**Background**

Families with children from three years up want a toy that answers the child at once and puts on a show. We want to sell an infrared remote-controlled toy robot that drives about, dances to music and flashes its lights, boxed with its remote. We are a toy maker with our own tool room, moulding shop, printing and assembly lines. Our regular suppliers cover electronics, small motors, wire goods, stampings, turned and cast parts, textiles, rubber and packaging.

**Goals**

- The robot drives forward and back, turns both ways, and dances to built-in songs. Its legs and arms move visibly as it goes.
- It runs at 90 to 150 mm/s on a hard indoor floor with fresh cells.
- One set of cells lasts at least an hour of continuous play.
- It obeys from 3 m in front.
- The remote gives five commands, is held in one small hand, and fits within 100 x 60 x 35 mm.
- We plan 100,000 sets a year, at a factory cost of no more than 9 US dollars without cells.

**Constraints**

- The standing robot fits within 225 mm high, 150 mm wide and 85 mm deep.
- Robot and remote together weigh at most 500 g with cells.
- The robot's supply is 4.5 V. Both units take replaceable cells to IEC 60086: LR14 (26.2 x 50 mm), LR6 (14.5 x 50.5 mm) or LR03 (10.5 x 44.5 mm).
- EN 71-1 and IEC 62115 apply. The toy survives the drop test, and whatever a child can grip withstands a 90 N pull.
- Battery doors open only with a tool, and their fasteners stay attached.
- A jammed wheel must not overheat anything.
- An arm that a child forces round must give way unharmed.

# The design

**Two motors for every movement**

The brief asks for driving, steering, moving legs and swinging arms, at 9 dollars. A motor for each limb would be simple to control, but it needs four more drives and sensors. One motor with cams could shuffle the legs but not steer both ways. I put one brushed motor in each boot. Run together they drive the robot, run against each other they turn it, and run faster in turn they pull one boot ahead of the other. That last motion is the stride, and a linkage takes the arms' swing from it.

Motors in the torso would need a drive line through hip and ankle, so they go in the boots. A size 130 motor, 20.1 x 15.1 x 25 mm, lies lengthwise and tilts down 10° toward the toe, under the falling instep. Two driven wheels stand 16.5 mm behind the ankle axis and a free roller 25.6 mm in front of it. Two skids, 0.5 mm off the floor and 13 mm behind the axle, catch the robot if it rocks back. Both boots are alike, so one set of tools makes both.

**From 9,400 rpm to a child's pace**

The motor runs free at 12,500 x 4.5/6 = 9,400 rpm. An 8:24 crown stage and three 10:30 spur stages give 81:1, which is 116 rpm. On 22 mm tyres that is 133 mm/s free. With a fifth taken off for load, it is about 106 mm/s. One spur stage fewer would give 400 mm/s, far over the limit.

I estimate the robot at 370 g, so each boot carries 1.8 N. With the weight 7 mm behind the ankle axis, the wheels take (25.6 + 7)/42.1 of that, or 1.4 N. At a friction of about 1 the tyres slip at 1.4 x 11 = 15 mN m. At a current limit of 0.39 A the motor gives about 1.15 mN m, and 1.15 x 81 x 0.65 puts 60 mN m on the axle. On the floor the tyres therefore slip first, and I leave out a slip clutch. A jammed wheel, though, puts 60/7.5 = 8 N on the output gear's teeth, and a child turning it by hand may put on more. Whether the teeth bear that has to be worked out before release; if not, a clutch must go in.

If a wheel is truly jammed, the controller holds 0.39 A and switches off after a second. With a winding of 4.5 V/0.7 A = 6.4 ohm that is about 1 W of heat. Should the controller fail, the motor takes 0.7 A, or 3.2 W, and the fuse at the cells lets that pass. Each motor therefore needs a resettable fuse of its own, which adds two parts to the cost. It must trip below 0.5 A, all that a winding 100 K hotter still draws. Such fuses hold only about half their trip current, here 0.25 A, while a running motor may take (0.65 - 0.07)/2 = 0.29 A, its half of the robot's draw without the lamps. The rating has to be worked out by trial, and so has the place: on the board, or against the motor, whose heat would help to trip it.

Gears, wheels and gearbox halves are acetal, which runs on steel without bearings. Each gear has its own mould. The gates of the third and the output gear lie in wells 0.6 mm deep, below the running face.

**Keeping the body upright**

A leg on one pivot at each end would let the boot tip. Each leg is therefore a parallelogram of two acetal bars, 32.5 mm between pins and 12 mm apart, which keeps the sole level. If both legs could swing the same way, the body would sink forward or back over its boots. A fork on each leg lifts a slider in the chest, and a rocker between the sliders forces the legs into opposite phase.

The stride is ±12°, stopped by a window in the rear of each thigh. Each boot moves 32.5 x sin 12° = 6.8 mm either way. The forks act at 10 mm, so the sliders travel 2.1 mm. Their upper ends turn cranks of 6.5 mm, and the arms swing 19°.

A small spring centres each slider. Wire of 0.3 mm in six coils gives 0.26 N/mm, so 0.5 N upright and 1.1 N at the end of the stride. At the boot that is 1.1 x 10/32.5 = 0.34 N. The body's weight, about 1.2 N a leg, pushes the legs apart with 1.2 x tan 12° = 0.25 N. Stiffer springs would return the legs better, but the wheels might then slew the robot instead of spreading the boots. I keep them soft, which leaves 0.34 - 0.25 = 0.09 N to return each leg. The linkage's friction has still to be set against that; if it is higher, the firmware must drive the boots level.

A rigid arm would break when forced. An O-ring squeezed by an eighth between hub and arm should slip at 25 to 45 mN m, at most 0.8 N at the fingertip 54 mm below. The arm's own weight makes only a few mN m, so a pose holds.

The clutch helps only while the arm can turn on. The thumb passes 5.1 mm outside the flat end of the head, so ear caps 8.3 mm high would stop the arm about 20° short of upright. The caps are therefore 3.2 mm high. The arm turns full circle, with 1.9 mm left for the play in its bearings.

**Cells, board and leads in a narrow body**

The robot should draw 0.65 A running. LR03 cells, good for perhaps 0.45 Ah at that current, would last 40 minutes. LR6 cells, at about 1.2 Ah, last nearly two hours. Three LR14 cells would take the set past 500 g. So the robot gets three LR6, lying across the back. Standing up they would need 55 mm of height and push out the switch below them or the door screw above. The remote takes two LR03 side by side in its handle.

The linkage fills the chest, so the main board and the 28 mm speaker sit in the back of the head. Supply, motor and chest-lamp leads pass through the hollow neck. The motor pairs run down between the leg bars, with slack at hip and ankle. Lamps, speaker, face and supply have different plugs, so a lamp cannot land in a motor's socket. The two motor plugs are alike; swapping them only mirrors the steering, which the running test shows.

A resettable fuse sits on the plus contact. It holds 0.9 A and trips at 1.8 A, while the worst draw is 2 x 0.39 + 0.07 + 0.25 = 1.1 A. That peak lies between the two, so it must stay short.

**Shells that open at one seam**

At 100,000 sets a year the mouldings pay for hard tools. Head, torso, arms and legs all split in the plane through the shoulders and hips, with 1.6 mm walls and 1° of draft away from it. Most halves need no slides. The seam also traps the ear caps and hand guards, which saves glue and screws. Coloured parts are moulded in their colour instead of painted.

Shells are ABS, because polystyrene is cheaper but too brittle for drops. The visor, crown dome and chest shield are tinted polycarbonate for the same reason. Hip pins and gear shafts are stainless wire, and the axles are turned with a 3.2 mm collar for the output gear; all are knurled where they are pressed in.

The remote has five keys over a silicone mat with carbon pills, which close gold combs on its board. That is cheaper than five switches. The emitter is the nub on top and takes pulses of 0.1 A; the receiver looks out through the visor.

The robot's battery door hangs on two hooks, the remote's on one, and each is held by one M2 screw. The screw's 1.4 mm waist sits in a 1.7 mm hole. It can back out 2.2 mm and is free of its nut after 2.0, so it is meant to stay on the door. The 0.2 mm between them must be checked against the tolerances of screw and mouldings, and the waist lengthened if they use it up.

**Putting it together and opening it again**

Gearboxes are stacked in the case half, closed, and screwed into the boots from below. Both boots hang on the hip frame with springs, sliders and rocker, as one unit. The rear torso takes contacts, fuse and switch, then the arms, then the leg unit, whose flared forks find the arm cranks. The chest closes over it. The rear of the head goes on the neck, all seven leads are plugged in through the open front, and the face closes it. For repair, four screws open the head. Six more, some of them behind the cells, then open the torso, whose neck the head holds closed.

**Against the brief**

- Functions: drive, turns, stride and arm swing are provided; the dance itself is to be tested.
- Speed: 106 mm/s loaded and 133 free by calculation, with both motors running; to be tested. Striding with one boot parked halves the 106 to 53, a miss. The firmware is therefore to slow each boot in turn to 80 instead, for (106 + 80)/2 = 93 mm/s. That is 3% over the limit on a guessed load; whether it stays above 90 with the motors fused, and still spreads the boots, is to be tested. If it is too slow, the gear ratio must come down.
- Playing time: nearly two hours by estimate; to be tested.
- Range of 3 m: to be tested.
- Remote: keys and size met, five keys and 89 x 53 x 31 mm over emitter, ears, keys and door screw, within 100 x 60 x 35; the fit in a small hand is to be tested.
- Robot: met, 200 high, 133 wide over the hand guards and 73 deep, within 225, 150 and 85.
- Mass: 425 g by estimate, under 500.
- Supply and cells: met, 4.5 V from three LR6, and two LR03 in the remote.
- Doors: tool-opened by design; whether 0.15 mm of overlap round the thread keeps the screws on the doors is to be tested.
- EN 71-1 and IEC 62115, with the drop test and the 90 N pull: to be tested. The glued crown dome and the arms' single hub screws are my first suspects.
- Jammed wheel: missed. It depends on the controller's firmware alone until a fuse is found for each motor; both are to be tested.
- Forced arm: the clutch is provided, and the flat ear caps let the arm turn full circle. The slip torque and that full turn are to be tested.
- Cost: not costed. The parts list, with the motors' fuses, must be priced against the 9 dollars before release. Two motors for all movement, identical boots, trapped trim and unpainted parts serve it.

The weak spots stay open. The leg linkage has no overload release and no position sensor, so it relies on stout forks, pins and stops. A 90 N pull on a boot puts 90 x 32.5/12 = 244 N on the stop in its thigh; that edge has yet to be calculated, and thickened if it is too weak. The gearing locks parked wheels, so the legs come level only while the motors run, with little spring force to help. With 1.5 mm under the sole and 0.5 mm under the skids, this robot is for hard floors only.

**Hot motors**

The model that follows still lacks the motors' own fuses. That holds up its release.

design.py (build123d, millimetres) builds the pieces and their assembly, and ends with product, the parts list, where each made piece names the folder of its shop programs. Its other words: bodies: what moves as one, the first standing still; joins: how the copies of a body hold; joints: a tree, each at 0 in the pose drawn; stops: copies that meet at the end of a range; loops: pins that close a linkage; couples: gears, screws, belts and cables; rolls: how it runs on the floor; springs: their two ends; cables: drawn only; order: each copy with the way it comes from, and how far; show: about six seconds of the product at work; along: threaded on before the wire is fixed; beside: lies by the product; window: a spring in windows of both bodies; bends: pressed aside as the other moves; yearly: how many are made in a year; spec: the ratings, loads, sizes and flows of such a product; drives: what moves each axis; tools: tool points with their payload. Part 1 of 4:

FILE: design.py
"""Infrared dancing toy robot with its remote. A motor in each boot drives two wheels; the legs are parallelograms
which a rocker keeps in opposite phase, and each leg swings the arm of its side through a slider."""

import math
from bisect import bisect
from functools import cache
from itertools import accumulate, pairwise

from build123d import *


X, Y, Z = Vector(1, 0, 0), Vector(0, 1, 0), Vector(0, 0, 1)
SIDES = (-1, 1)  # left and right as one faces the robot
FRONT, REAR = -1, 1  # of the seam, which is the plane y = 0

# Mouldings
WALL = 1.6
RIB = 1.3
DRAFT = 1
FINE_DRAFT = 0.6  # on bosses, ribs and bores
SLOPE = math.tan(math.radians(DRAFT))
OVERRUN = 1  # of a half skin past its seam
GAP = 0.12  # round an inset piece
PLAY = 0.25  # between mouldings that run on each other
LEAD_IN = 0.3  # at the mouth of a bore
CREASE_W, CREASE_DEPTH = 0.9, 0.35
SPOOL_GROOVE, SPOOL_KEY = WALL + 0.3, 1.2
INLAY_DEPTH, INLAY_PROUD, INLAY_PEG = 0.55, 0.7, 1.5

# Screws ST2.2 and their bosses
SCREW_D, SCREW_LONG, SCREW_SHORT = 2.2, 8, 6.5
SCREW_HEAD_D, SCREW_HEAD_H = 4.2, 1.8
WASHER_HEAD_D = 8
PILOT, CLEARANCE = 1.7, 2.5
BOSS_D, WELL_D, WELL_BOSS_D = 4.4, 4.7, 7
SPIGOT_D, SPIGOT_H = 3.8, 1
SCREW_SEAT = SPIGOT_H + WALL

# Captive screws M2 of the battery doors, and their nuts to ISO 4032
DOOR_SCREW_D, DOOR_SCREW_L, WAIST_D, WAIST, CAPTIVE = 2, 6, 1.4, 3.8, 1.7  # the waist lets it back out 2.2; it is clear of the nut after 2
NUT_FLATS, NUT_H, NUT_FLOOR, NUT_BOSS_D = 4, 1.6, 2.4, 7.4
NUT_GRIP, NUT_RIB_W, NUT_RAMP = 3.6, 0.6, 0.8  # crush ribs: they grip every nut from 3.82 to 4 across its flats

# Head. Rows: x, bottom, top, depth in front, depth behind
HEAD_ROWS = ((-40, 138, 177.5, 20, 20), (-35.5, 133.7, 182, 25, 25), (-28, 128.7, 187, 30.3, 30.3), (-15, 125.3, 191.3, 34.8, 34.8), (0, 124.5, 192.5, 36.3, 36.3),
             (15, 125.3, 191.3, 34.8, 34.8), (28, 128.7, 187, 30.3, 30.3), (35.5, 133.7, 182, 25, 25), (40, 138, 177.5, 20, 20))
HEAD_FULL = 2.3
HEAD_SCREWS = [(s * x, z) for x, z in ((27.5, 179.3), (23, 136.5)) for s in SIDES]
EAR_X, EAR_Z, EAR_D, EAR_H, EAR_BUTTON_D, EAR_NECK_D = HEAD_ROWS[-1][0], 157.7, 34, 3.2, 16.5, 24  # the raised arm passes over the ear cap
EAR_RING_X, EAR_RING_H = (37.3, 39.5), 0.35
VISOR_OUTLINE = ((0, 170.3), (8, 172), (20, 176.4), (30.8, 171.4), (35, 159.8), (30.2, 148), (19, 143.5), (8, 147.4), (0, 149.4))
MOUTH_OUTLINE = ((0, 140.4), (8, 140.6), (12.4, 139.8), (11.6, 136.5), (6, 135.2), (0, 134.9))
BROW = ((-23, 186), (0, 180.7), (23, 186))
VISOR_RIM_Y, LENS_PROUD, LENS_WALL = -21.5, 0.6, 1.4
VISOR_SCREWS = (173.8, 145.9)
EYE_X, EYE_Z, EYE_D, EYE_DEPTH = 19.5, 160, 21, 6
CARRIER_L, CARRIER_H = 66, 27
CROWN_D, CROWN_PROUD = 42, 0.4
CROWN_BRIM_D, CROWN_BRIM_Z = 44.6, 183.1
DOME_D, DOME_EDGE_Z, DOME_SEAT_Z, HEIGHT = 24.6, 192.6, 188.6, 200
SPEAKER_Y, SPEAKER_Z, GRILLE_HOLE, GRILLE_PITCH = 30.8, 158.5, 2.6, 4.6
NECK_W, NECK_DEPTH, NECK_FLANGE, NECK_FLANGE_Z = 22, 15, 1.8, 127

# Main board, in the back of the head: its sockets face the open front until the face goes on
BOARD_Y, BOARD_Z, BOARD_W, BOARD_H, BOARD_T, BOARD_SCREW_X = 16, 159, 48, 34, 1.6, 20
ZH, PH, SOCKET_ROW = 1.5, 2, 13  # pitches of the JST plugs, good for 1 A and 2 A
# Each kind of load has a plug of its own. A pair of wires takes the outer poles, so a shorter plug closes no circuit in its socket
SOCKETS = {"speaker": (-17.5, -1, 4, ZH), "left motor": (-9.5, -1, 2, ZH), "supply": (0, -1, 2, PH), "chest": (9.5, -1, 3, ZH), "right motor": (19, -1, 2, ZH),
           "face": (-8, 1, 7, ZH), "crown": (7, 1, 3, ZH)}  # x, row (1 top, -1 bottom), poles, pitch

# Torso. Rows: z, left, right, depth in front, depth behind
TORSO_ROWS = ((52, -9, 9, 6, 7), (54, -17, 17, 13, 14), (59, -24, 24, 19.5, 18.5), (67, -30, 30, 24.5, 20.5), (78, -33.5, 33.5, 27, 21.5), (90, -34.5, 34.5, 28, 22),
              (103, -34, 34, 27.5, 22), (114, -32, 32, 24.5, 20), (120, -29.5, 29.5, 20.3, 17), (123.3, -25.5, 25.5, 15.8, 14), (124.8, -19, 19, 11.5, 11))
TORSO_FULL = {FRONT: 2.9, REAR: 3}
TORSO_SCREWS = [(s * x, z) for x, z in ((15, 114), (23, 86.4), (5.5, 58.3)) for s in SIDES]
SHIELD_OUTLINE = ((0, 111.8), (12, 110.8), (20.3, 107.8), (23.8, 100), (19.8, 90), (10, 78.6), (0, 75.4))
SHIELD_RIM_Y, SHIELD_SCREWS = -14.8, (115, 72)
COLLAR_OUTLINE, COLLAR_BACK_Y = ((0, 118.9), (14, 120.7), (17, 126.5)), -13.4
COLLAR_PEGS = [(s * 7, -14.6, 121.7) for s in SIDES]
DIMPLE_X, DIMPLE_Z, DIMPLE_D = 17.3, 116.5, 3.2
BELLY_CREASE = ((29.5, 91), (24.5, 86.8), (19.5, 80))
SHOULDER_X, SHOULDER_Z, SHOULDER_R = 33, 112, 10.5
HIP_NOTCH_X, HIP_NOTCH_Z, HIP_NOTCH_R = 19.8, 76.7, 10

# Battery bays, for cells LR6 (14.5 x 50.5) and LR03 (10.5 x 44.5) to IEC 60086
AA_D, AA_L, AA_NUB, AA_PITCH = 14.3, 50.3, 5.1, 14.7
AAA_D, AAA_L, AAA_NUB, AAA_PITCH = 10.3, 44.3, 3.7, 10.7
BAY_Y, BAY_Z = 19.5, 93.7
PACK_W, PACK_Y, PACK_Z, PACK_R, DOOR_W = 60.6, 28.6, (69.7, 117.9), 3, 56.8
PLATE_T, PLATE_LIP, TAB_W, TAB_OUT = 0.5, 1, 2.4, 1.4
BARB_Y, BARB_L, BARB_OUT, BARB_NOTCH = -2, 1.3, 0.27, 0.4  # a barb on each edge of a plate bites 0.15 into its slot
AA_PIP, AAA_PIP, PIP_H = 3, 2, 0.7  # lower than the lips: only a cell's nub reaches it, so a reversed cell stays cut off
AA_PLATE, AAA_PLATE, AA_TAB_SHIFT = 10, 8, 2.4
AA_SPRING, AAA_SPRING = (5.5, 0.5), (4.3, 0.4)  # across, and wire: each bears within the least flat of its cell's minus end, 7 on LR6 and 4.3 on LR03
SPRING_COILS, SPRING_FITTED, SPRING_FREE = 3, 4, 6.5
DOOR_SCREW_Z, DOOR_EAR_D, HOOK_X, HOOK_W, HOOK_L = 119.8, 7.6, 13, 6, 1.4
DOOR_SLIDE = HOOK_L + 0.2
SWITCH_Z, SWITCH_Y = 66, PACK_Y - WALL
SWITCH_L, SWITCH_W, SWITCH_H, SWITCH_LEVER, SWITCH_TRAVEL = 12.7, 6.9, 8, (4, 3, 4), 4  # the lever: along, across, high

# Legs and their linkage
LEG_X, HIP_Z, ANKLE_Z, BAR_SPACING, HIP_SWING = 31, 66, 33.5, 12, 12  # the body's weight lies between the bars, at y = 7
HIP_PIN_D, PIN_D, EYE_PLAY, KNURL_BITE, PIN_PRESS = 4, 3, 0.1, 0.02, 0.05
HIP_PIN_L, BAR_PIN_L, ANKLE_PIN_L = 80, 69, 16
HIP_EYE_D, ANKLE_EYE_D, BAR_T, BAR_W = 7, 5.8, 3.6, 5.5
BAR_EYE_L, BAR_BOW, BAR_ROOM = (11, 7), 3.9, 0.4  # eyes of the leg bar and the parallel bar; the latter bows forward, and has room on both sides
BAR_PEG_Z, BAR_PEG_L = 51.5, 7.6
THIGH_ROWS = ((50, 20.3, 42, 9.3, 12.8), (58, 20.3, 42, 9.3, 12.9), (66, 20.3, 42.3, 9.6, 13.4), (71, 22.1, 41.2, 8.2, 12.5), (74, 25, 38.8, 5.7, 9.5),
              (75.5, 28, 35.5, 2.5, 4))
CUFF_ROWS = ((40, 15.8, 46, 13, 15.3), (48, 17.1, 44.8, 12, 14.8), (52.5, 18.8, 43.8, 11.2, 14.3), (55.5, 20.2, 43.1, 10.4, 13.9))
LEG_FULL, CUFF_Z, CUFF_RISE = 2.9, 45.3, {FRONT: 5, REAR: DRAFT}
KNUCKLE_Z, KNUCKLE_W, KNUCKLE_H, KNUCKLE_PROUD = 68, 13, 7.5, 0.7
LEG_SCREWS = ((LEG_X + 6, 56), (LEG_X - 6.4, 52))
FORK_X, FORK_T, FORK_R, HIP_COLLAR_D = 15.3, 2.6, 10, 12.4
SLIDER_Y, SLIDER_T, SLIDER_X, SLIDER_W, SLIDER_PIN_D, LINK_PLAY = -8.6, 3, 10.5, 8.4, 4, 0.2
SLIDER_TRAVEL = FORK_R * math.tan(math.radians(HIP_SWING))
GUIDE_D, GUIDE_Z = 4.2, (76, 101)
ROCKER_Z, ROCKER_H, ROCKER_PIN_D, ROCKER_POST_D = 88.5, 9, 5, 6
# A spring lies half in each slider and half in the frame; it holds its leg upright with 0.5 N, and has 1.1 N at the end of the stride,
# so the wheels draw the boots apart before the robot slews on the floor
CENTRING_D, CENTRING_WIRE, CENTRING_COILS, CENTRING_FITTED, CENTRING_FREE = 4, 0.3, 6, 10, 12
PRONG_X, PRONG_W, PRONG_T, PRONG_FLARE = 20.2, 3, 2.5, 1.8
FRAME_Y, FRAME_W, FRAME_SCREWS, CHEEK_T, CHEEK_H = -5.3, 30, (73.5, 112.5), 3.5, 8.4
CHEST_LED_Z = 97.5

# Arms
ARM_ROWS = ((86, 44.5, 62.5, 10, 10), (88, 42.3, 63.8, 11.7, 11.7), (97, 37.7, 64.6, 13, 13), (104, 36.3, 62.8, 12.5, 12.5), (111, 36, 58, 11, 11),
            (116, 36, 52.3, 8.6, 8.6), (119.3, 38, 46, 4.5, 4.5))
FIST_ROWS = ((66, 50.5, 59.5, 6, 6), (69, 46.8, 62.2, 9, 9), (76, 45.8, 62.8, 10, 10), (83, 46.5, 62.3, 9.4, 9.4), (92, 46.5, 61.5, 9, 9))
ARM_FULL, FIST_FULL, WRIST_CREASE_Z = 2.5, 2.9, 90.5
ARM_SCREWS = ((53, 101), (53, 76.5))
FINGERS = ((((60.2, 69), (58.4, 62), (52.8, 60.2)), 4.2, 3.8), (((59.8, 69), (58.3, 62.6), (54.2, 60.7)), 3.3, 7.6))  # arc, thickness, depth
THUMB = (((49.3, 73), (47.2, 69), (47.4, 65.2)), 3.9, 6.5)
GUARD_X, GUARD_Z, GUARD_SIZE, GUARD_H, STEM_D = 63, 76.7, 16.6, 3.3, 6
HUB_X, HUB_D, HUB_STEP_X, HUB_END_X, HUB_END_D = 23.6, 8, 37.3, 46.3, 6.2
CRANK_T, CRANK_R, ARM_COLLAR_D = 2.2, 6.5, 11.2
RING_BORE, RING_CORD, RING_X, RING_GROOVE_D, RING_GROOVE_W = 6, 1.5, 40, 8.85, 2  # an O-ring, squeezed by an eighth, lets the arm slip at 25 to 45 N mm

# Boots, about their own middle. Rows: z, left, right, length in front of the ankle, length behind it
BOOT_ROWS = ((-2, -22.3, 22.3, 33.2, 34), (9, -22, 22, 32.7, 33.6), (16, -21.6, 21.6, 31.6, 32.2), (23, -20.6, 20.6, 28.2, 28.8), (28, -19.4, 19.4, 23.8, 25.2),
             (31, -18.4, 18.4, 21, 22.6), (36, -16.6, 16.6, 18.6, 18.6), (40, -14.7, 14.7, 15.4, 15.2), (43.5, -12.4, 12.4, 11.9, 12.1), (46, -10, 10, 8.8, 9))
BOOT_FULL, BOOT_RIM_Z = (2.5, 3.1), 2
TOE_SEAM_Y, TOE_SEAM_LEAN, BAND_W, BAND_H = -8.5, 26, 9, 0.4
VENTS, VENT_L, VENT_W, VENT_TURN = ((16.4, -11.3), (14, -12.7)), 4.8, 1, 73
DISC_X, DISC_Y, DISC_Z, DISC_D, DISC_H, DISC_PEG_D = 21.2, 5, 14.5, 15, 2, 3
SOLE_Z, SOLE_SCREW, TOE_SCREW, HEEL_SCREW_Y, TOE_BOSS_Z = 1.5, (16, -1.5), (13, -19.8), 28.5, 5.2
MOUTH_W, MOUTH_Y = 12.4, (-6.2, 13.6)

# Drive in each boot: 8:24 on the crown gear, then three times 10:30
MODULE, PINION_TEETH, CROWN_TEETH, SMALL_TEETH, LARGE_TEETH, SHIFT, THINNING = 0.5, 8, 24, 10, 30, 0.3, 0.03
CROWN_RATIO, SPUR_RATIO = CROWN_TEETH / PINION_TEETH, LARGE_TEETH / SMALL_TEETH
GEAR_CENTRES = MODULE * (SMALL_TEETH + LARGE_TEETH) / 2
SHAFT_D, SHAFT_BORE, KNURL_BORE = 2, 2.15, 1.98
WHEEL_D, RIM_D, TYRE_BORE, WHEEL_X, WHEEL_W, AXLE_Y = 22, 18, 17.6, 9.3, 4.5, 16.5
AXLE_L = 2 * (WHEEL_X + WHEEL_W)
BOX_TILT, BOX_INNER, BOX_WALL, GEAR_ROOM_R, SHAFT_BOSS_H = 10, 7.9, 1.2, 8.3, 1.2
SHAFT_L = 2 * (BOX_INNER + BOX_WALL) + SHAFT_BOSS_H
AXLE_SEAT_D, AXLE_COLLAR_D, AXLE_COLLAR_L = 2.4, 3.2, 0.5  # under the output gear
MOTOR_FACE, PINION_L = 11.6, 4.6
BOX_SCREWS, BOX_EAR_Z = ((-14.2, -11.3), (-28, 11.3)), 9.6
CROWN_X, SECOND_X, THIRD_X, OUTPUT_X = -7, -6.6, 3, 4.7  # where each gear begins along its shaft
SECOND_W, THIRD_W, OUTPUT_W = 2, 1.4, 3  # of the large wheels
GATE_R, GATE_WELL_D, GATE_SINK = 4.8, 2.2, 0.6  # a pin gate tears off below the running face
SKID_X, SKID_Y, SKID_Z = (3.5, 9), 29.5, 0.5  # under the heel, against tipping back
ROLLER_D, ROLLER_W, ROLLER_HUB_D, ROLLER_Y, ROLLER_PIN_L = 8, 7.6, 3.8, -25.6, 16

# Remote, about the middle of its foot. Rows as for the torso
REMOTE_AT, REMOTE_TURN = (86.5, -36, 0), -40
REMOTE_ROWS = ((0, -13.5, 13.5, 11, 7), (2, -17.1, 17.1, 13.6, 8.2), (8, -18.7, 18.7, 15, 8.7), (20, -19, 19, 15.5, 8.8), (34, -17.4, 17.4, 15.5, 8.8),
               (43, -15.8, 15.8, 15, 8.8), (47, -16.6, 16.6, 14.8, 8.8), (51, -20.3, 20.3, 15.5, 9), (58, -23.3, 23.3, 16.9, 9.2), (67, -24, 24, 18, 9.2),
               (75, -22.4, 22.4, 17, 9.2), (81, -18.3, 18.3, 13.6, 8.2), (84, -13, 13, 9.5, 6.5))
REMOTE_FULL = {FRONT: 2.6, REAR: 3}
REMOTE_EAR_X, REMOTE_EAR_Z, REMOTE_EAR_D, REMOTE_EAR_H = 24.2, 66, 16, 2.1
REMOTE_CAP_Y, REMOTE_CAP_W, REMOTE_CAP_DEPTH, REMOTE_CAP_H, REMOTE_CAP_NECK = -1.2, 25.4, 15.6, 2.8, 8
GRIP_OUTLINE = ((9, 23), (10, 33), (13.5, 42), (19, 46.5), (25, 38), (26, 20), (21, 6.5), (14.5, 8.5), (10.5, 14.5))
GRIP_RIBS, GRIP_RIB_W, GRIP_RIB_H = ((11.9, 16), (10.7, 23.3), (11.3, 30.6), (13.6, 37.9)), 2.2, 0.5
GRIP_PEGS = ((12.4, -9.5, 19.6), (12.4, -9.2, 27))
KEYS_Z, ROUND_KEY_Z, ROUND_KEY_Y, ROUND_KEY_D, KEY_FACE_Y, KEY_FACE_R = 68, 40.5, -16.3, 8.4, -19.5, 42
SIDE_KEY_X, SIDE_KEY_TIP, SIDE_KEY_H = 7.8, 16.4, 19.4
ARROW_KEY_Z, ARROW_KEY_W, KEY_ISLAND_D = (1.6, 9.9), (12, 9.6), 8
REMOTE_CREASES = (((-17, 55.8), (0, 54.2), (17, 55.8)), *(((s * 15, 59.5), (s * 19.2, KEYS_Z), (s * 15, 76.5)) for s in SIDES))  # chin and cheeks
STATUS_Z, STATUS_D = 80.4, 1.8
KEY_SEAT_Y, KEY_FLANGE, KEY_TRAVEL, KEY_PLAY = -11.6, 1, 0.8, 0.2
KEY_PADS = ((0, KEYS_Z + 6.6), (0, KEYS_Z - 6.6), (-11.4, KEYS_Z), (11.4, KEYS_Z), (0, ROUND_KEY_Z))
REMOTE_BOARD_Y, REMOTE_BOARD_T, MAT_T, MAT_DOME_D = -6.2, 1.2, 1, 7
PILL_D, PILL_T = 3, 0.5
REMOTE_BOARD_OUTLINE = ((6, 35), (6, 48), (14, 52.5), (18.3, 55), (18.3, 72), (9.5, 81.9))
REMOTE_BAY_Y, REMOTE_BAY_Z, REMOTE_PACK_Y, REMOTE_DOOR_W, REMOTE_DOOR_Z = 2.5, 33, 9.7, 23.4, (1.2, 63.2)
REMOTE_SCREWS, REMOTE_LOW_SCREW_Z, REMOTE_DOOR_SCREW_Z = ((-15.2, 57.2), (15.2, 57.2)), 14, 4.3
REMOTE_BOSS_D, REMOTE_SPIGOT_D = 5.2, 3.6
REMOTE_POSTS = ((-12, 71), (12, 71))
CELL_SOCKET, EMITTER_SOCKET = (-12.5, 65), (12.5, 65)  # JST ZH, on the board's back
CELL_POLES, EMITTER_POLES = 2, 3  # the two leads can't be swapped; the emitter's takes the outer poles

# Bought parts
MOTOR_D, MOTOR_FLATS, MOTOR_L, MOTOR_CAP, MOTOR_TABS, MOTOR_SHAFT_L, MOTOR_BOSS_D, MOTOR_BOSS_H = 20.1, 15.1, 25, 5, 3, 9, 6.1, 1.6
MOTOR_TAB_X, MOTOR_TAB_W = 6.6, 2
LEAD = 0.5  # of capacitor and fuse
CAPACITOR_D, CAPACITOR_L = 2.5, 3.8
FUSE_D, FUSE_T, FUSE_PITCH, FUSE_LEGS = 7, 3, 5, 8.5
SPEAKER_D, SPEAKER_H, SPEAKER_RIM, SPEAKER_RIM_H, SPEAKER_TRAY, SPEAKER_FLOOR, SPEAKER_CUP, SPEAKER_VENT = 28, 5, 2, 0.6, 2.6, 22, 13.5, 2.2
LED_D, SMALL_LED_D, LED_LEGS, LED_PITCH, LED_PLAY = 5, 3, 4, 2.5, 0.1
RECEIVER_W, RECEIVER_H, RECEIVER_T, RECEIVER_LEGS = 6.2, 7, 3, 7


# ---------------------------------------------------------------- sculpted skins
# A skin is a table of rows (place along it, from, to across it, depth in front of the seam, depth behind it).


@cache
def flowing(rows, count=300):
    """Close rows on curves that pass through the given ones and never overshoot them."""
    steps = [math.hypot(b[0] - a[0], max(abs(v - u) for u, v in zip(a[1:], b[1:]))) for a, b in pairwise(rows)]
    rates = [[(v - u) / h for u, v in zip(a, b)] for (a, b), h in zip(pairwise(rows), steps)]
    slopes = [rates[0], *([2 * p * q / (p + q) if p * q > 0 else 0 for p, q in zip(a, b)] for a, b in pairwise(rates)), rates[-1]]
    run, out = [0, *accumulate(steps)], []
    for i in range(count + 1):
        s = run[-1] * i / count
        k = min(bisect(run, s), len(steps)) - 1
        t, h = (s - run[k]) / steps[k], steps[k]
        out.append([(1 + 2 * t) * (1 - t) ** 2 * a + t * (1 - t) ** 2 * h * p + t * t * (3 - 2 * t) * b + t * t * (t - 1) * h * q
                    for a, b, p, q in zip(rows[k], rows[k + 1], slopes[k], slopes[k + 1])])
    return out


def row_at(rows, place, inset):
    """The row at a place of the surface that lies inset under the skin (over it, if negative)."""
    line, reach = flowing(rows), abs(inset)
    if not inset:
        a, b = next(((a, b) for a, b in pairwise(line) if place <= b[0]), line[-2:])
        return [u + (v - u) * (place - a[0]) / (b[0] - a[0]) for u, v in zip(a, b)]
    near = [(r, math.copysign(math.sqrt(max(reach ** 2 - (r[0] - place) ** 2, 0)), inset)) for r in line if abs(r[0] - place) <= reach + 1e-6]
    pick = min if inset > 0 else max
    return [place, -pick(-r[1] - d for r, d in near), *(pick(r[i] - d for r, d in near) for i in (2, 3, 4))]


def arch(row, way, full, start=0.0, lean=0.0, tilt=0.0):
    """Half a section, in front of the seam (way -1) or behind it (1). full: 2 is an ellipse, 4 nearly square."""
    z, x0, x1 = row[:3]
    depth, half = row[4 if way > 0 else 3] - start, (x1 - x0) / 2
    fine = []
    for k in range(201):
        c, rise = math.cos(k * math.pi / 200), math.sin(k * math.pi / 200) ** (2 / full) * depth if 0 < k < 200 else 0
        fine.append(Vector((x0 + x1) / 2 + (half - lean * rise) * math.copysign(abs(c) ** (2 / full), c), way * (start + rise), z - tilt * (start + rise)))
    run = [0, *accumulate((b - a).length for a, b in pairwise(fine))]
    spots = [(bisect(run, s := run[-1] * k / 12) - 1, s) for k in range(1, 12)]
    points = [fine[0], *(fine[i] + (fine[i + 1] - fine[i]) * ((s - run[i]) / (run[i + 1] - run[i])) for i, s in spots), fine[-1]]
    ends = [Vector(-lean, way * out, -tilt * out).normalized() * (run[-1] / 12) for out in (1, -1)]
    return Edge.make_spline(points, ends, parameters=list(range(13)), scale=False)


def levels(rows, inset, count):
    """Rows at even steps along the surface; a loft through uneven sections would bulge."""
    first, last = rows[0][0], rows[-1][0]
    places = [first + inset + (r[0] - first) * (1 - 2 * inset / (last - first)) for r in flowing(rows)]
    return [row_at(rows, places[round(k * (len(places) - 1) / (count - 1))], inset) for k in range(count)]


@cache
def half_skin(rows, way, full, inset=0.0, count=21):
    """The solid in front of the seam or behind it, drafted from the seam; it runs OVERRUN past the seam."""
    wires, middle, half = [], (rows[0][0] + rows[-1][0]) / 2, (rows[-1][0] - rows[0][0]) / 2
    for row in levels(rows, inset, count):
        edge = arch(row, way, full, -OVERRUN, SLOPE, SLOPE * (row[0] - middle) / half)
        wires.append(Wire([edge, Edge.make_line(edge @ 1, edge @ 0)]))
    return Solid.make_loft(wires)


@cache
def whole_skin(rows, full, inset=0.0, count=21):
    """The closed solid; full is (in front, behind)."""
    return Solid.make_loft([Wire([arch(row, -1, full[0]), arch(row, 1, full[1])]) for row in levels(rows, inset, count)])


# ---------------------------------------------------------------- features that many mouldings share


def post(start, way, length, d, draft=FINE_DRAFT):
    """A round boss, pin or hole: d across where it starts, widening by the draft on its way."""
    plane = Plane(start, z_dir=way)
    return Solid.make_cone(d / 2, d / 2 + length * math.tan(math.radians(draft)), length, plane) if draft else Solid.make_cylinder(d / 2, length, plane)


def pilot(start, way, depth):
    """The hole that a screw cuts its thread in."""
    return post(start, way, depth, PILOT + 0.05, -FINE_DRAFT)


def lead_in(mouth, way, d):
    """The chamfer at the mouth of a bore that runs along way."""
    return Solid.make_cone(d / 2 + LEAD_IN, d / 2 - LEAD_IN, 2 * LEAD_IN, Plane(mouth, z_dir=way))


def bore(d, low, high, x=0.0):
    """Along z, with a lead-in at each end."""
    return [post((x, 0, low), Z, high - low, d, 0), lead_in((x, 0, low), Z, d), lead_in((x, 0, high), -Z, d)]


def slab(xs, ys, zs, way, draft=FINE_DRAFT):
    """A rib or pocket between three pairs of limits, narrowing by the draft along way."""
    spans, axis = [sorted(s) for s in (xs, ys, zs)], [abs(v) for v in way].index(1)
    start, end = spans.pop(axis)[::round(sum(way))]
    wires = []
    for place, less in ((start, 0), (end, abs(end - start) * math.tan(math.radians(draft)))):
        (a, b), (c, d) = ((low + less, high - less) for low, high in spans)
        wires.append(Wire.make_polygon([(*p[:axis], place, *p[axis:]) for p in ((a, c), (b, c), (b, d), (a, d))]))
    return Solid.make_loft(wires, ruled=True)


def both(size, middle=0.0):
    return middle - size / 2, middle + size / 2


def at(point, way, x_dir=None):
    """A place with its z along way."""
    return Location(Plane(point, x_dir=x_dir, z_dir=way))


def upright(y):
    """A sketch plane at that y, with x to the right and z up; it faces the front."""
    return Plane.XZ.offset(-y)


def mirrored(half):
    """A closed outline from its right half."""
    return (*half, *((-x, z) for x, z in reversed(half) if x))


def window(points, y0, y1, grow=0.0, draft=DRAFT):
    """A smooth outline drawn out from y0, where it is larger by grow, to y1, narrowing on its way."""
    curve = Edge.make_spline([(x, 0, z) for x, z in points], periodic=True)
    turn = math.copysign(1, sum(a[0] * b[1] - b[0] * a[1] for a, b in pairwise((*points, points[0]))))
    spots = [(curve @ (k / 40), (curve % (k / 40)).cross(Y) * -turn) for k in range(40)]
    ends = ((y0, grow), (y1, grow - abs(y1 - y0) * math.tan(math.radians(draft))))
    return Solid.make_loft([Wire([Edge.make_spline([p + out * more + Y * y for p, out in spots], periodic=True, parameters=list(range(41)))])
                            for y, more in ends], ruled=True)


def to_seam(solid, way):
    return solid.split(Plane.XZ, Keep.TOP if way == FRONT else Keep.BOTTOM)


def screw_bosses(places, way):
    """Bosses in a front shell, wells in a rear one; they run from the seam into the wall."""
    return [post((x, -way * 2, z), Y * way, 45, BOSS_D if way == FRONT else WELL_BOSS_D) for x, z in places]


def screw_wells(places, more=0.0):
    return [post((x, SCREW_SEAT - more, z), Y, 45, WELL_D + 2 * more) for x, z in places]


def screw_joints(places, way, depths):
    """Finishes the bosses of the shell in hand: a spigot with the pilot hole in front, a socket and the well behind."""
    if way == FRONT:
        add([post((x, SPIGOT_H, z), -Y, SPIGOT_H + 0.5, SPIGOT_D, 4) for x, z in places])
        add([pilot((x, SPIGOT_H, z), -Y, SPIGOT_H + depth) for (x, z), depth in zip(places, depths)], mode=Mode.SUBTRACT)
    else:
        sockets = [post((x, SPIGOT_H, z), -Y, SPIGOT_H + 0.5, SPIGOT_D + 0.2, 4) for x, z in places]
        add(sockets + screw_wells(places), mode=Mode.SUBTRACT)
        add([post((x, 0, z), Y, SCREW_SEAT + 1, CLEARANCE, 0) for x, z in places], mode=Mode.SUBTRACT)


def turned(*points):
    """A solid of revolution about z, from (radius, height) corners."""
    return Solid.revolve(Face(Wire.make_polygon([(r, 0, h) for r, h in points])), 360, Axis.Z)


def spool(neck_d):
    """Under a cap that is trapped in a seam: the neck through the wall and the flange behind it."""
    neck, flange = neck_d / 2, neck_d / 2 + 1.4
    return turned((0, 0.5), (neck, 0.5), (neck, 0.05 - SPOOL_GROOVE), (flange, -SPOOL_GROOVE), (flange - 0.1, -SPOOL_GROOVE - 1.2), (0, -SPOOL_GROOVE - 1.2))


def spool_key(neck_d, play=0.0):
    """A rib beside the neck, in the seam: the cap can't turn."""
    return slab(both(neck_d + 2 * (SPOOL_KEY + play)), both(RIB + 2 * play), (0.5, -SPOOL_GROOVE - 0.5), -Z, 0)


def pod(point, way, d, inset):
    """A round seat for a cap, with its face at that point."""
    r = d / 2 - inset
    return turned((0, -inset), (r, -inset - r * SLOPE), (r, -7), (0, -7)).moved(at(point, way, Y * 0.6 + Z * 0.8))


def creases(skin, *arcs):
    """Fine grooves that follow a front skin, each along an arc through three points."""
    with BuildSketch(upright(0)) as lines:
        for arc in arcs:
            SlotArc(Edge.make_three_point_arc(*arc), CREASE_W)
    return [Solid.extrude(line, -Y * 40) - skin(FRONT, CREASE_DEPTH) for line in lines.sketch.faces()]


def inlay(skin, outline, pegs, *ribs):
    """A thin cover that follows the skin and lies in a shallow recess, on two pegs."""
    with BuildPart() as cover:
        add(outline & to_seam(skin(FRONT, -INLAY_PROUD), FRONT))
        if ribs:
            add(ribs)
        add(skin(FRONT, INLAY_DEPTH - 0.08).cut(*[post((x, y, z), -Y, 12, INLAY_PEG) for x, y, z in pegs]), mode=Mode.SUBTRACT)
    return cover.part


# ---------------------------------------------------------------- head

ALONG_X = Location(Plane((0, 0, 0), x_dir=Z, z_dir=-X))
VISOR = mirrored(VISOR_OUTLINE)
CARRIER_Y = VISOR_RIM_Y + LENS_WALL
EYE_LED_Y = VISOR_RIM_Y + EYE_DEPTH + 2.5
RECEIVER_SLOT_Z = EYE_Z - RECEIVER_H / 2 - 1.2


def head_skin(way, inset=0.0):
    return half_skin(HEAD_ROWS, way, HEAD_FULL, inset).moved(ALONG_X)


def neck_oval(z0, z1, grow=0.0):
    return Solid.extrude(Face(Wire([Edge.make_ellipse(NECK_W / 2 + grow, NECK_DEPTH / 2 + grow, Plane.XY.offset(z0))])), Z * (z1 - z0))


def head_openings(more=0.0):
    """Where the neck, the crown and the ears pass through the seam."""
    ears = [post((s * (EAR_X - 3), 0, EAR_Z), X * s, 5, EAR_NECK_D + 0.2 + 2 * more, 0) for s in SIDES]
    return [neck_oval(NECK_FLANGE_Z - 4, NECK_FLANGE_Z + 2, more), post((0, 0, CROWN_BRIM_Z + 0.5), Z, 12, CROWN_D + 2 * (GAP + more), 0), *ears]


def head_shell(way, ribs):
    ledge = slab(both(14), (way * 17.5, way * 32), (CROWN_BRIM_Z - 0.05 - RIB - 0.3, CROWN_BRIM_Z + 0.1), Y * -way)
    key = slab(both(RIB + 0.2), (way * (CROWN_D / 2 + 0.3), way * 30), (CROWN_BRIM_Z - 0.5, CROWN_BRIM_Z + 6), Y * -way)
    with BuildPart() as shell:
        add(head_skin(way))
        add([head_skin(way, -EAR_RING_H) & slab([s * x for x in EAR_RING_X], (-2 * way, 30 * way), both(60, EAR_Z), Y * way) for s in SIDES])
        split(bisect_by=Plane.XZ, keep=Keep.TOP if way == FRONT else Keep.BOTTOM)
        add(head_skin(way, WALL).cut(*screw_bosses(HEAD_SCREWS, way), ledge, key, *ribs), mode=Mode.SUBTRACT)
        add(head_openings(), mode=Mode.SUBTRACT)
        screw_joints(HEAD_SCREWS, way, (14, 14, 15, 15))
    return shell.part


def make_head_front():
    seat = VISOR_RIM_Y - LENS_WALL
    with BuildPart() as shell:
        add(head_shell(FRONT, [post((0, seat, z), -Y, 16, BOSS_D) for z in VISOR_SCREWS]))
        add(window(VISOR, VISOR_RIM_Y, -40, GAP), mode=Mode.SUBTRACT)
        add(window(mirrored(MOUTH_OUTLINE), -20, -40, 0, 0) - head_skin(FRONT, INLAY_DEPTH), mode=Mode.SUBTRACT)
        add(creases(head_skin, BROW), mode=Mode.SUBTRACT)
        add([pilot((0, seat, z), -Y, 8.5) for z in VISOR_SCREWS], mode=Mode.SUBTRACT)
    return shell.part


def make_head_rear():
    ring = post((0, SPEAKER_Y - 3, SPEAKER_Z), Y, 12, SPEAKER_D + 2 * RIB + 0.2)
    seat = [post((0, SPEAKER_Y, SPEAKER_Z), -Y, 4, SPEAKER_D + 0.15, DRAFT), post((0, SPEAKER_Y - 1, SPEAKER_Z), Y, 9, SPEAKER_D - 2 * SPEAKER_RIM + 0.8, -DRAFT)]
    feet = [(s * BOARD_SCREW_X, BOARD_Y, BOARD_Z) for s in SIDES]
    with BuildPart() as shell:
        add(head_shell(REAR, [ring.cut(*seat), *(post(foot, Y, 20, BOSS_D) for foot in feet)]))
        add([pilot(foot, Y, 13) for foot in feet], mode=Mode.SUBTRACT)
        with BuildSketch(upright(SPEAKER_Y)):  # sound holes
            with Locations((0, SPEAKER_Z)):
                Circle(GRILLE_HOLE / 2)
                for row in (1, 2):
                    with PolarLocations(row * GRILLE_PITCH, 6 * row):
                        Circle(GRILLE_HOLE / 2)
        extrude(amount=-10, mode=Mode.SUBTRACT)
    return shell.part


def lens(skin, outline, rim_y, screws):
    """A tinted window: a cup that follows the skin and goes in from behind, with two tabs for screws."""
    middle = sum(screws) / 2
    with BuildPart() as cup:
        add(window(outline, rim_y, -45))
        add(skin(FRONT, -LENS_PROUD), mode=Mode.INTERSECT)
        with BuildSketch(upright(rim_y)):
            with Locations((0, middle)):
                SlotCenterToCenter(abs(screws[0] - screws[1]), 5.6, rotation=90)
            with Locations(*[(0, z) for z in screws]):
                Circle(CLEARANCE / 2, mode=Mode.SUBTRACT)
        extrude(amount=LENS_WALL)
        add(window(outline, rim_y + 1, -45, -LENS_WALL + 0.05) & skin(FRONT, WALL / 2), mode=Mode.SUBTRACT)
    return cup.part


def make_visor():
    return lens(head_skin, VISOR, VISOR_RIM_Y, VISOR_SCREWS)


def eye_dish(inset):
    """The reflector round an eye's lamp, about z, from the carrier's face backward."""
    return turned((0, -0.5 if inset else 0.5), (EYE_D / 2 + 2.1 - inset * 1.5, -0.5 if inset else 0.5), (5.2 - inset * 1.2, EYE_DEPTH + LENS_WALL - inset),
                  (0, EYE_DEPTH + LENS_WALL - inset))


EYE_PLACES = [Location(Plane((s * EYE_X, VISOR_RIM_Y, EYE_Z), z_dir=Y)) for s in SIDES]


def make_eye_carrier():
    with BuildPart() as carrier:
        with BuildSketch(upright(CARRIER_Y)):
            with Locations((0, EYE_Z)):
                SlotOverall(CARRIER_L, CARRIER_H)
            with Locations((0, sum(VISOR_SCREWS) / 2)):
                SlotCenterToCenter(VISOR_SCREWS[0] - VISOR_SCREWS[1], 6, rotation=90)
            with Locations(*[(0, z) for z in VISOR_SCREWS]):
                Circle(CLEARANCE / 2, mode=Mode.SUBTRACT)
            with Locations((0, RECEIVER_SLOT_Z)):
                Rectangle(RECEIVER_W + 0.4, 1.6, mode=Mode.SUBTRACT)
        extrude(amount=LENS_WALL)
        add([eye_dish(0).moved(place) for place in EYE_PLACES])
        add([post((s * EYE_X, EYE_LED_Y, EYE_Z), -Y, 2, LED_D + 2 * RIB, DRAFT) for s in SIDES])
        add([eye_dish(LENS_WALL).moved(place) for place in EYE_PLACES], mode=Mode.SUBTRACT)
        add([post((s * EYE_X, EYE_LED_Y, EYE_Z), -Y, 4, LED_D + LED_PLAY, 0) for s in SIDES], mode=Mode.SUBTRACT)
        add([slab(both(RIB, s * (RECEIVER_W + RIB + 0.05) / 2), (VISOR_RIM_Y, VISOR_RIM_Y - 2.5), both(RECEIVER_H, EYE_Z), -Y) for s in SIDES])
    return carrier.part


def crown_skin(inset):
    return whole_skin(HEAD_ROWS, (HEAD_FULL, HEAD_FULL), inset).moved(ALONG_X)


def make_crown_base():
    seat_under = DOME_SEAT_Z - LENS_WALL
    room = post((0, 0, CROWN_BRIM_Z - 1), Z, 14, CROWN_D - 2 * LENS_WALL, -DRAFT).cut(post((0, 0, seat_under), Z, 12, DOME_D + 2 * LENS_WALL, DRAFT))
    with BuildPart() as base:
        add(post((0, 0, CROWN_BRIM_Z), Z, 14, CROWN_D + 0.1, -DRAFT))
        add(crown_skin(-CROWN_PROUD), mode=Mode.INTERSECT)
        add(post((0, 0, CROWN_BRIM_Z), Z, RIB, CROWN_BRIM_D, -DRAFT))  # lies between the head's wall and its ledges
        add([slab(both(RIB + 0.3), (s * (CROWN_D / 2 + 0.15), s * CROWN_D), both(4, CROWN_BRIM_Z), Z, 0) for s in SIDES], mode=Mode.SUBTRACT)
        add(room & crown_skin(WALL - CROWN_PROUD), mode=Mode.SUBTRACT)
        add(post((0, 0, DOME_SEAT_Z), Z, 8, DOME_D + 0.1), mode=Mode.SUBTRACT)
        add(post((0, 0, seat_under), Z, 2, LED_D + LED_PLAY, 0), mode=Mode.SUBTRACT)
    return base.part


def dome_solid(inset):
    r, edge, top = DOME_D / 2 - inset, DOME_EDGE_Z - DOME_SEAT_Z - inset / 2, HEIGHT - DOME_SEAT_Z - inset
    foot = -1 if inset else 0
    with BuildPart() as solid:
        with BuildSketch(Plane.XZ):
            with BuildLine():
                Polyline((0, top), (0, foot), (r, foot), (r - 0.08, edge))
                TangentArc((0, top), (r - 0.08, edge), tangent=(1, 0))
            make_face()
        revolve(axis=Axis.Z)
    return solid.part


def make_crown_dome():
    with BuildPart() as dome:
        add(dome_solid(0))
        add(dome_solid(LENS_WALL), mode=Mode.SUBTRACT)
    return dome.part


def make_ear_cap():
    r, button = EAR_D / 2, EAR_BUTTON_D / 2
    with BuildPart() as ear:
        with BuildSketch(Plane.XZ):
            with BuildLine():
                Polyline((0, EAR_H - 0.5), (0, 0.03), (EAR_NECK_D / 2 + 0.3, 0.03), (r, 0.15), (r - 0.1, 1))
                ThreePointArc((r - 0.1, 1), (r - 3.6, 2), (button + 0.2, EAR_H - 0.6))
                Polyline((button + 0.2, EAR_H - 0.6), (button, EAR_H - 0.3), (button - 0.4, EAR_H), (button - 2.4, EAR_H), (button - 3, EAR_H - 0.8))
                TangentArc((0, EAR_H - 0.5), (button - 3, EAR_H - 0.8), tangent=(1, 0))
            make_face()
        revolve(axis=Axis.Z)
        add(spool(EAR_NECK_D))
        add(turned((0, -4), (EAR_NECK_D / 2 - WALL + 0.1, -4), (EAR_NECK_D / 2 - WALL, EAR_H - 2.2), (0, EAR_H - 2.2)), mode=Mode.SUBTRACT)
    return ear.part


def make_main_board():
    with BuildPart() as board:
        with BuildSketch():
            RectangleRounded(BOARD_W, BOARD_H, 1.5)
            with Locations(*[(s * BOARD_SCREW_X, 0) for s in SIDES]):
                Circle(CLEARANCE / 2, mode=Mode.SUBTRACT)
        extrude(amount=BOARD_T)
    return board.part


# ---------------------------------------------------------------- battery bays
# A bay is drawn about the middle of its cells, which lie along x; its door is toward +y.

AA_BAY = dict(cells=3, pitch=AA_PITCH, reach=(AA_L + SPRING_FITTED + PIP_H) / 2, depth=PACK_Y - WALL - BAY_Y, plate=AA_PLATE, shift=AA_TAB_SHIFT,
              pip=AA_PIP, ends=((-1, -1), (1, 1)), bridges=((1, -0.5), (-1, 0.5)))  # end of the bay, and place in pitches
AAA_BAY = dict(cells=2, pitch=AAA_PITCH, reach=(AAA_L + SPRING_FITTED + PIP_H) / 2, depth=REMOTE_PACK_Y - WALL - REMOTE_BAY_Y, plate=AAA_PLATE, shift=0,
               pip=AAA_PIP, ends=((-1, -0.5), (-1, 0.5)), bridges=((1, 0),))
AA_PLACE = Location((0, BAY_Y, BAY_Z))
AAA_PLACE = Location((0, REMOTE_BAY_Y, REMOTE_BAY_Z), (0, -90, 0))  # its tabs are at the foot, away from the board


def bay_tub(bay, wall=0.0):
    """The room for the cells, or with a wall the outside of the bay."""
    radius, length = bay["pitch"] / 2, bay["reach"] + (PLATE_T + wall if wall else -PLATE_LIP)
    tub = slab(both(2 * length), (-radius - wall, bay["depth"] + 2), both(bay["cells"] * bay["pitch"] + 0.3 + 2 * wall), -Y)
    return tub.fillet(radius - 0.6 + wall, tub.edges().filter_by(Axis.X).group_by(Axis.Y)[0])


def tab_holes(bay):
    """A way through the floor for each solder tab."""
    ys = (0.1 - bay["plate"] / 2, tab_tip(bay) + TAB_OUT - 0.3)
    return [slab((end * (bay["reach"] - 0.7), end * (bay["reach"] + PLATE_T + 0.01)), ys, both(TAB_W + 0.6, place * bay["pitch"] - end * bay["shift"]), -Y)
            for end, place in bay["ends"]]


def bay_slots(bay):
    """For each contact plate a niche, and below it a slot behind two lips."""
    reach, foot, cuts = bay["reach"], -bay["plate"] / 2, tab_holes(bay)
    for (end, place), length in [(e, bay["plate"]) for e in bay["ends"]] + [(b, bay["plate"] + bay["pitch"]) for b in bay["bridges"]]:
        for inner, outer, ys, width in ((2, 0.2, (0.5, bay["depth"] + 1), 0.5), (0.1, 0.12, (foot, 0.6), 0.3), (2, -0.2, (foot, 0.6), -1.8)):
            cuts.append(slab((end * (reach - inner), end * (reach + PLATE_T + outer)), ys, both(length + width, place * bay["pitch"]), -Y))
    return cuts


def tab_tip(bay):
    return -bay["pitch"] / 2 - WALL - TAB_OUT


def pips(bay, bridge):
    return [(s * bay["pitch"] / 2, 0) for s in SIDES] if bridge else [(0, 0)]


def contact_plate(bay, bridge):
    """With y toward the door; a bridge joins two cells, an end plate has a solder tab. A pip meets a cell's nub or centres a spring."""
    low, high, edge = -bay["plate"] / 2, bay["depth"] - 0.2, (bay["plate"] + bay["pitch"] * bridge) / 2
    with BuildPart() as plate:
        with BuildSketch() as blank:
            with Locations((0, (low + high) / 2)):
                Rectangle(2 * edge, high - low)
            if not bridge:
                with Locations((bay["shift"], low)):
                    Rectangle(TAB_W, low - tab_tip(bay), align=(Align.CENTER, Align.MAX))
            fillet([v for v in blank.vertices() if bridge or abs(v.Y - low) > 0.01 or abs(v.X - bay["shift"]) > 2.5], 0.5)
            for s in SIDES:  # a barb, and a notch behind it that the plastic closes into
                for out, up, mode in ((BARB_OUT, -BARB_L, Mode.ADD), (-BARB_NOTCH, BARB_L, Mode.SUBTRACT)):
                    Polygon(*((s * edge, BARB_Y), (s * edge, BARB_Y + up), (s * (edge + out), BARB_Y))[::s], align=None, mode=mode)
        extrude(amount=PLATE_T)
        for z, mode in ((0, Mode.ADD), (PLATE_T, Mode.SUBTRACT)):
            with Locations(*[(x, y, z) for x, y in pips(bay, bridge)]):
                add(turned((0, 0), (bay["pip"] / 2 + PIP_H, 0), (bay["pip"] / 2, -PIP_H), (0, -PIP_H)), mode=mode)
    return plate.part


def make_aa_bridge():
    return contact_plate(AA_BAY, True)


def make_aa_terminal():
    return contact_plate(AA_BAY, False)


def make_aaa_bridge():
    return contact_plate(AAA_BAY, True)


def make_aaa_terminal():
    return contact_plate(AAA_BAY, False)


def coil(d, wire, length):
    with BuildPart() as spring:
        with BuildSketch():
            Circle(d / 2)
            Circle(d / 2 - wire, mode=Mode.SUBTRACT)
        extrude(amount=length)
    return spring.part


def make_contact_spring():
    return coil(*AA_SPRING, SPRING_FITTED)


def make_aaa_spring():
    return coil(*AAA_SPRING, SPRING_FITTED)


def nut_pocket(under, z, length, more=0.0):
    """From inside the shell: a way in for a door's nut, and its seat behind a floor."""
    floor, wires = under - NUT_FLOOR, []
    for back, flats in ((0, NUT_FLATS), (NUT_H + 0.2, NUT_FLATS), (NUT_H + NUT_RAMP, NUT_FLATS + 0.2), (length, NUT_FLATS + 0.2 + 2 * length * SLOPE)):
        with BuildSketch(upright(floor - back)) as hexagon:
            with Locations((0, z)):
                RegularPolygon(flats / 2 + more, 6, major_radius=False)
        wires.append(hexagon.sketch.face().outer_wire())
    return Solid.make_loft(wires, ruled=True)


def nut_ribs(under, z):
    """A crush rib with a ramp on each flat of the seat: the nut stays there when the screw is out, and when its tip is pushed in again."""
    crest, root = NUT_GRIP / 2, NUT_FLATS / 2 + 0.2
    section = Face(Wire.make_polygon([(-NUT_RIB_W / 2, r, back) for r, back in ((crest, 0), (crest, NUT_H), (root, NUT_H + NUT_RAMP), (root, 0))]))
    return [Solid.extrude(section, X * NUT_RIB_W).moved(at((0, under - NUT_FLOOR, z), -Y, X) * place) for place in PolarLocations(0, 6).local_locations]


def screw_slot(under, z, way, more=0.0):
    """Through the floor over a nut: the tip of the undone screw moves in it while the door slides off its hooks."""
    with BuildSketch(upright(under)) as outline:
        with Locations((0, z + way * DOOR_SLIDE / 2)):
            SlotCenterToCenter(DOOR_SLIDE, DOOR_SCREW_D + 0.3 + 2 * more, rotation=90)
    return Solid.extrude(outline.sketch.face(), -Y * NUT_FLOOR)


def door_hook(x, edge, way, under):
    """Under the edge of a door: a root, and a foot that reaches behind the shell."""
    return [slab(both(HOOK_W, x), (under + 0.2, under - 1.6), (edge, edge - way * RIB), -Y),
            slab(both(HOOK_W - 0.2, x), (under - 0.3, under - 1.55), (edge - way * 0.5, edge + way * HOOK_L), -Y)]


DOOR_EDGE = BAY_Z - 1.5 * AA_PITCH - 0.1

def make_battery_door():
    under, top = PACK_Y - WALL, PACK_Z[1] - 0.5
    with BuildPart() as door:
        with BuildSketch(upright(under)):
            with Locations((0, (DOOR_EDGE + top) / 2)):
                RectangleRounded(DOOR_W, top - DOOR_EDGE, PACK_R - 1)
            with Locations((0, DOOR_SCREW_Z - 2)):
                SlotCenterToCenter(4, DOOR_EAR_D, rotation=90)
            with Locations((0, DOOR_SCREW_Z)):
                Circle(CAPTIVE / 2, mode=Mode.SUBTRACT)  # the screw forms its way through once, then hangs here by its waist
        extrude(amount=-WALL)
        add([part for s in SIDES for part in door_hook(s * HOOK_X, DOOR_EDGE + 0.1, -1, under)])
        with BuildSketch(upright(PACK_Y)):  # thumb ribs
            with Locations(*[(0, BAY_Z + 11 + 2.5 * k) for k in range(3)]):
                SlotOverall(16, 1.2)
        extrude(amount=-0.5)
    return door.part


# ---------------------------------------------------------------- torso

SHIELD = mirrored(SHIELD_OUTLINE)
HUB_RIB_X = HUB_X + CRANK_T + 0.2
BAY_FLOOR_Y = BAY_Y - AA_PITCH / 2
CRANK_W = PIN_D + 2


def torso_skin(way, inset=0.0):
    return half_skin(TORSO_ROWS, way, TORSO_FULL[way], inset)


def hip_notch(side, way, grow=0.0):
    """Room for a thigh. The front one is drawn from outside, the rear one from the seam."""
    faces = []
    for y, more in ((-2 * way, grow), (32 * way, grow - way * 34 * math.tan(math.radians(FINE_DRAFT)))):
        with BuildSketch(upright(y)) as outline:
            with Locations((side * (HIP_NOTCH_X + 20), HIP_NOTCH_Z - 20)):
                RectangleRounded(40 + 2 * more, 40 + 2 * more, HIP_NOTCH_R + more)
        faces.append(outline.sketch.face().outer_wire())
    notch = Solid.make_loft(faces, ruled=True)
    if way == REAR:
        notch = notch.split(upright(BAY_Y), Keep.TOP)
    return notch - bay_tub(AA_BAY, WALL).moved(AA_PLACE) if way == REAR and not grow else notch


def shoulder_balls(inset):
    return [Solid.make_sphere(SHOULDER_R - inset, Plane((s * SHOULDER_X, 0, SHOULDER_Z), x_dir=-Z, z_dir=X * s)) for s in SIDES]


def neck(inset):
    top = NECK_FLANGE_Z + WALL
    return neck_oval(TORSO_ROWS[-1][0] - 3, top + (2 if inset else 0), -inset)


def battery_pack():
    pack = slab(both(PACK_W), (2, PACK_Y), PACK_Z, Y, DRAFT)
    return pack.fillet(PACK_R, [e for e in pack.edges() if abs(e.tangent_at(0).Y) > 0.9])


def torso_body(way, inset=0.0, extras=()):
    body = torso_skin(way, inset).fuse(*shoulder_balls(inset), neck(inset), *extras)
    return body.cut(*[hip_notch(s, way, inset) for s in SIDES])


def torso_openings(way, more=0.0):
    """Where the arms and the hips pass through the seam."""
    holes = [post((s * (HUB_RIB_X - 0.5), 0, SHOULDER_Z), X * s, 3, HUB_D + 0.3 + 2 * more, 0) for s in SIDES]
    holes += [post((s * (SHOULDER_X + 6), 0, SHOULDER_Z), X * s, 6, ARM_COLLAR_D + 0.3 + 2 * more, 0) for s in SIDES]
    hip = HIP_COLLAR_D + 0.3 + 2 * more
    if way == FRONT:
        return holes + [post((s * (HIP_NOTCH_X - 3), 0, HIP_Z), X * s, 6.5, hip, 0) for s in SIDES]
    ways = ((BAR_SPACING - 4, hip + 0.4, 8), (BAR_SPACING + HIP_PIN_D / 2 + 0.1, HIP_PIN_D + 0.45, FINE_DRAFT))  # for collar and wires; a seat for the bar pin
    return holes + [slab((s * (HIP_NOTCH_X - 3), s * (HIP_NOTCH_X + 3.5)), (-1, y + more), both(height + 2 * more, HIP_Z), Y, draft)
                    for s in SIDES for y, height, draft in ways]


def torso_shell(way, extras, ribs):
    bearings = [slab((s * (HUB_RIB_X - 0.25), s * (HUB_RIB_X + RIB + 0.25)), (way * 24, -way * 2), (SHOULDER_Z - 6.5, SHOULDER_Z + 14), Y * -way) for s in SIDES]
    flange = neck_oval(NECK_FLANGE_Z, NECK_FLANGE_Z + WALL, NECK_FLANGE)
    with BuildPart() as shell:
        add(to_seam(torso_body(way, 0, (flange, *extras)), way))
        add(torso_body(way, WALL).cut(*screw_bosses(TORSO_SCREWS, way), *bearings, *ribs), mode=Mode.SUBTRACT)
        add(torso_openings(way), mode=Mode.SUBTRACT)
    return shell.part


def collar_outline(grow=0.0):
    wires = []
    for y, more in ((COLLAR_BACK_Y + grow, grow), (-30, grow + 16 * SLOPE * bool(grow))):
        (_, tip), (x1, z1), (x2, z2) = COLLAR_OUTLINE
        wires.append(Wire.make_polygon([(x, y, z) for x, z in mirrored(((0, tip - more), (x1 + more, z1 - more), (x2 + more, z2 + more)))]))
    return Solid.make_loft(wires, ruled=True)


def make_torso_front():
    seat = SHIELD_RIM_Y - LENS_WALL
    with BuildPart() as shell:
        add(torso_shell(FRONT, [], [post((0, seat, z), -Y, 14, BOSS_D) for z in SHIELD_SCREWS]))
        screw_joints(TORSO_SCREWS, FRONT, (17, 17, 17, 17, 13, 13))
        add(window(SHIELD, SHIELD_RIM_Y, -34, GAP), mode=Mode.SUBTRACT)
        add([pilot((0, seat, z), -Y, 5.7) for z in SHIELD_SCREWS], mode=Mode.SUBTRACT)
        add(collar_outline(GAP) - torso_skin(FRONT, INLAY_DEPTH), mode=Mode.SUBTRACT)
        add([post((x, y + 1, z), -Y, 10, INLAY_PEG + 0.2, 0) for x, y, z in COLLAR_PEGS], mode=Mode.SUBTRACT)
        add(Compound([post((s * DIMPLE_X, -12, DIMPLE_Z), -Y, 14, DIMPLE_D, 0) for s in SIDES]) - torso_skin(FRONT, INLAY_DEPTH), mode=Mode.SUBTRACT)
        add(creases(torso_skin, *([(s * x, z) for x, z in BELLY_CREASE] for s in SIDES)), mode=Mode.SUBTRACT)
    return shell.part


def hook_slots(more=0.0):
    return [slab(both(HOOK_W + 0.8, s * HOOK_X), (PACK_Y - WALL - 1.8, PACK_Y - WALL - 0.15), (PACK_Z[0] - 1 - more, DOOR_EDGE + 0.4), Z) for s in SIDES]


def switch_room(more=0.0):
    return slab(both(SWITCH_L + 0.25 + 2 * more), (SWITCH_Y - SWITCH_H - 3, SWITCH_Y + more), both(SWITCH_W + 0.25 + 2 * more, SWITCH_Z), Y)


def make_torso_rear():
    under = PACK_Y - WALL
    housing = slab(both(SWITCH_L + 2 * WALL + 0.4), (SWITCH_Y - SWITCH_H - 3, SWITCH_Y + WALL), (SWITCH_Z - SWITCH_W / 2 - WALL, PACK_Z[0] + 1), Y)
    door_boss = post((0, under, DOOR_SCREW_Z), -Y, 16, NUT_BOSS_D)
    posts = [post((0, FRAME_Y, z), Y, 24, BOSS_D) for z in FRAME_SCREWS]
    swing = SLIDER_TRAVEL + CRANK_W / 2 + 0.5  # between these ribs a crank lies where its slider's fork finds it
    crank_ribs = [slab((s * (HUB_X + 0.1), s * (HUB_RIB_X + 0.5)), (BAY_Y, CRANK_R / 2), both(WALL + 0.2, SHOULDER_Z + t * (swing + WALL / 2)), -Y)
                  for s in SIDES for t in SIDES]
    with BuildPart() as shell:
        add(torso_shell(REAR, [battery_pack(), housing, door_boss], [bay_tub(AA_BAY, WALL).moved(AA_PLACE), *crank_ribs]))
        add(posts)
        add([cut.moved(AA_PLACE) for cut in (bay_tub(AA_BAY), *bay_slots(AA_BAY))], mode=Mode.SUBTRACT)
        add([slab(both(28), (BAY_FLOOR_Y - 0.2, BAY_FLOOR_Y + 3.5), both(RIB, BAY_Z + s * AA_PITCH / 2), Y) for s in SIDES])  # part the cells
        with BuildSketch(upright(under)):  # rebate for the door, open at the top
            with Locations((0, DOOR_EDGE - 0.1)):
                RectangleRounded(DOOR_W + 0.3, 60, PACK_R - 0.9, align=(Align.CENTER, Align.MIN))
        extrude(amount=-3, mode=Mode.SUBTRACT)
        add(hook_slots(), mode=Mode.SUBTRACT)
        screw_joints(TORSO_SCREWS, REAR, ())
        add(switch_room(), mode=Mode.SUBTRACT)
        add(slab(both(SWITCH_LEVER[0] + SWITCH_TRAVEL + 1), (SWITCH_Y - 1, SWITCH_Y + 3), both(SWITCH_LEVER[1] + 1, SWITCH_Z), Y, 0), mode=Mode.SUBTRACT)
        add([pilot((0, FRAME_Y, z), Y, 14) for z in FRAME_SCREWS], mode=Mode.SUBTRACT)
        add([nut_pocket(under, DOOR_SCREW_Z, 15), screw_slot(under, DOOR_SCREW_Z, 1)], mode=Mode.SUBTRACT)
        add(nut_ribs(under, DOOR_SCREW_Z))
    return shell.part


def make_chest_shield():
    return lens(torso_skin, SHIELD, SHIELD_RIM_Y, SHIELD_SCREWS)


def make_collar():
    return inlay(torso_skin, collar_outline(), COLLAR_PEGS)


# ---------------------------------------------------------------- linkage in the chest

FRAME_FACE_Y = FRAME_Y - WALL
SLIDER_FACE_Y = SLIDER_Y - SLIDER_T / 2
GUIDE_TOP_Y = SLIDER_FACE_Y - 0.1
ROCKER_Y = GUIDE_TOP_Y - 0.05
ROCKER_TOP_Y = ROCKER_Y - SLIDER_T - PLAY
GUIDES = [(s * SLIDER_X, z) for s in SIDES for z in GUIDE_Z]
FRAME_PILOTS = [*((x, GUIDE_TOP_Y, z) for x, z in GUIDES), (0, ROCKER_TOP_Y, ROCKER_Z)]
FRAME_BACK_Y = FRAME_Y + 3  # of its bosses
CHEEK_X = FRAME_W / 2
CHEEK_BORES = {-1: HIP_PIN_D + 0.05, 1: HIP_PIN_D - KNURL_BITE}  # the pins' knurls bite in the right cheek
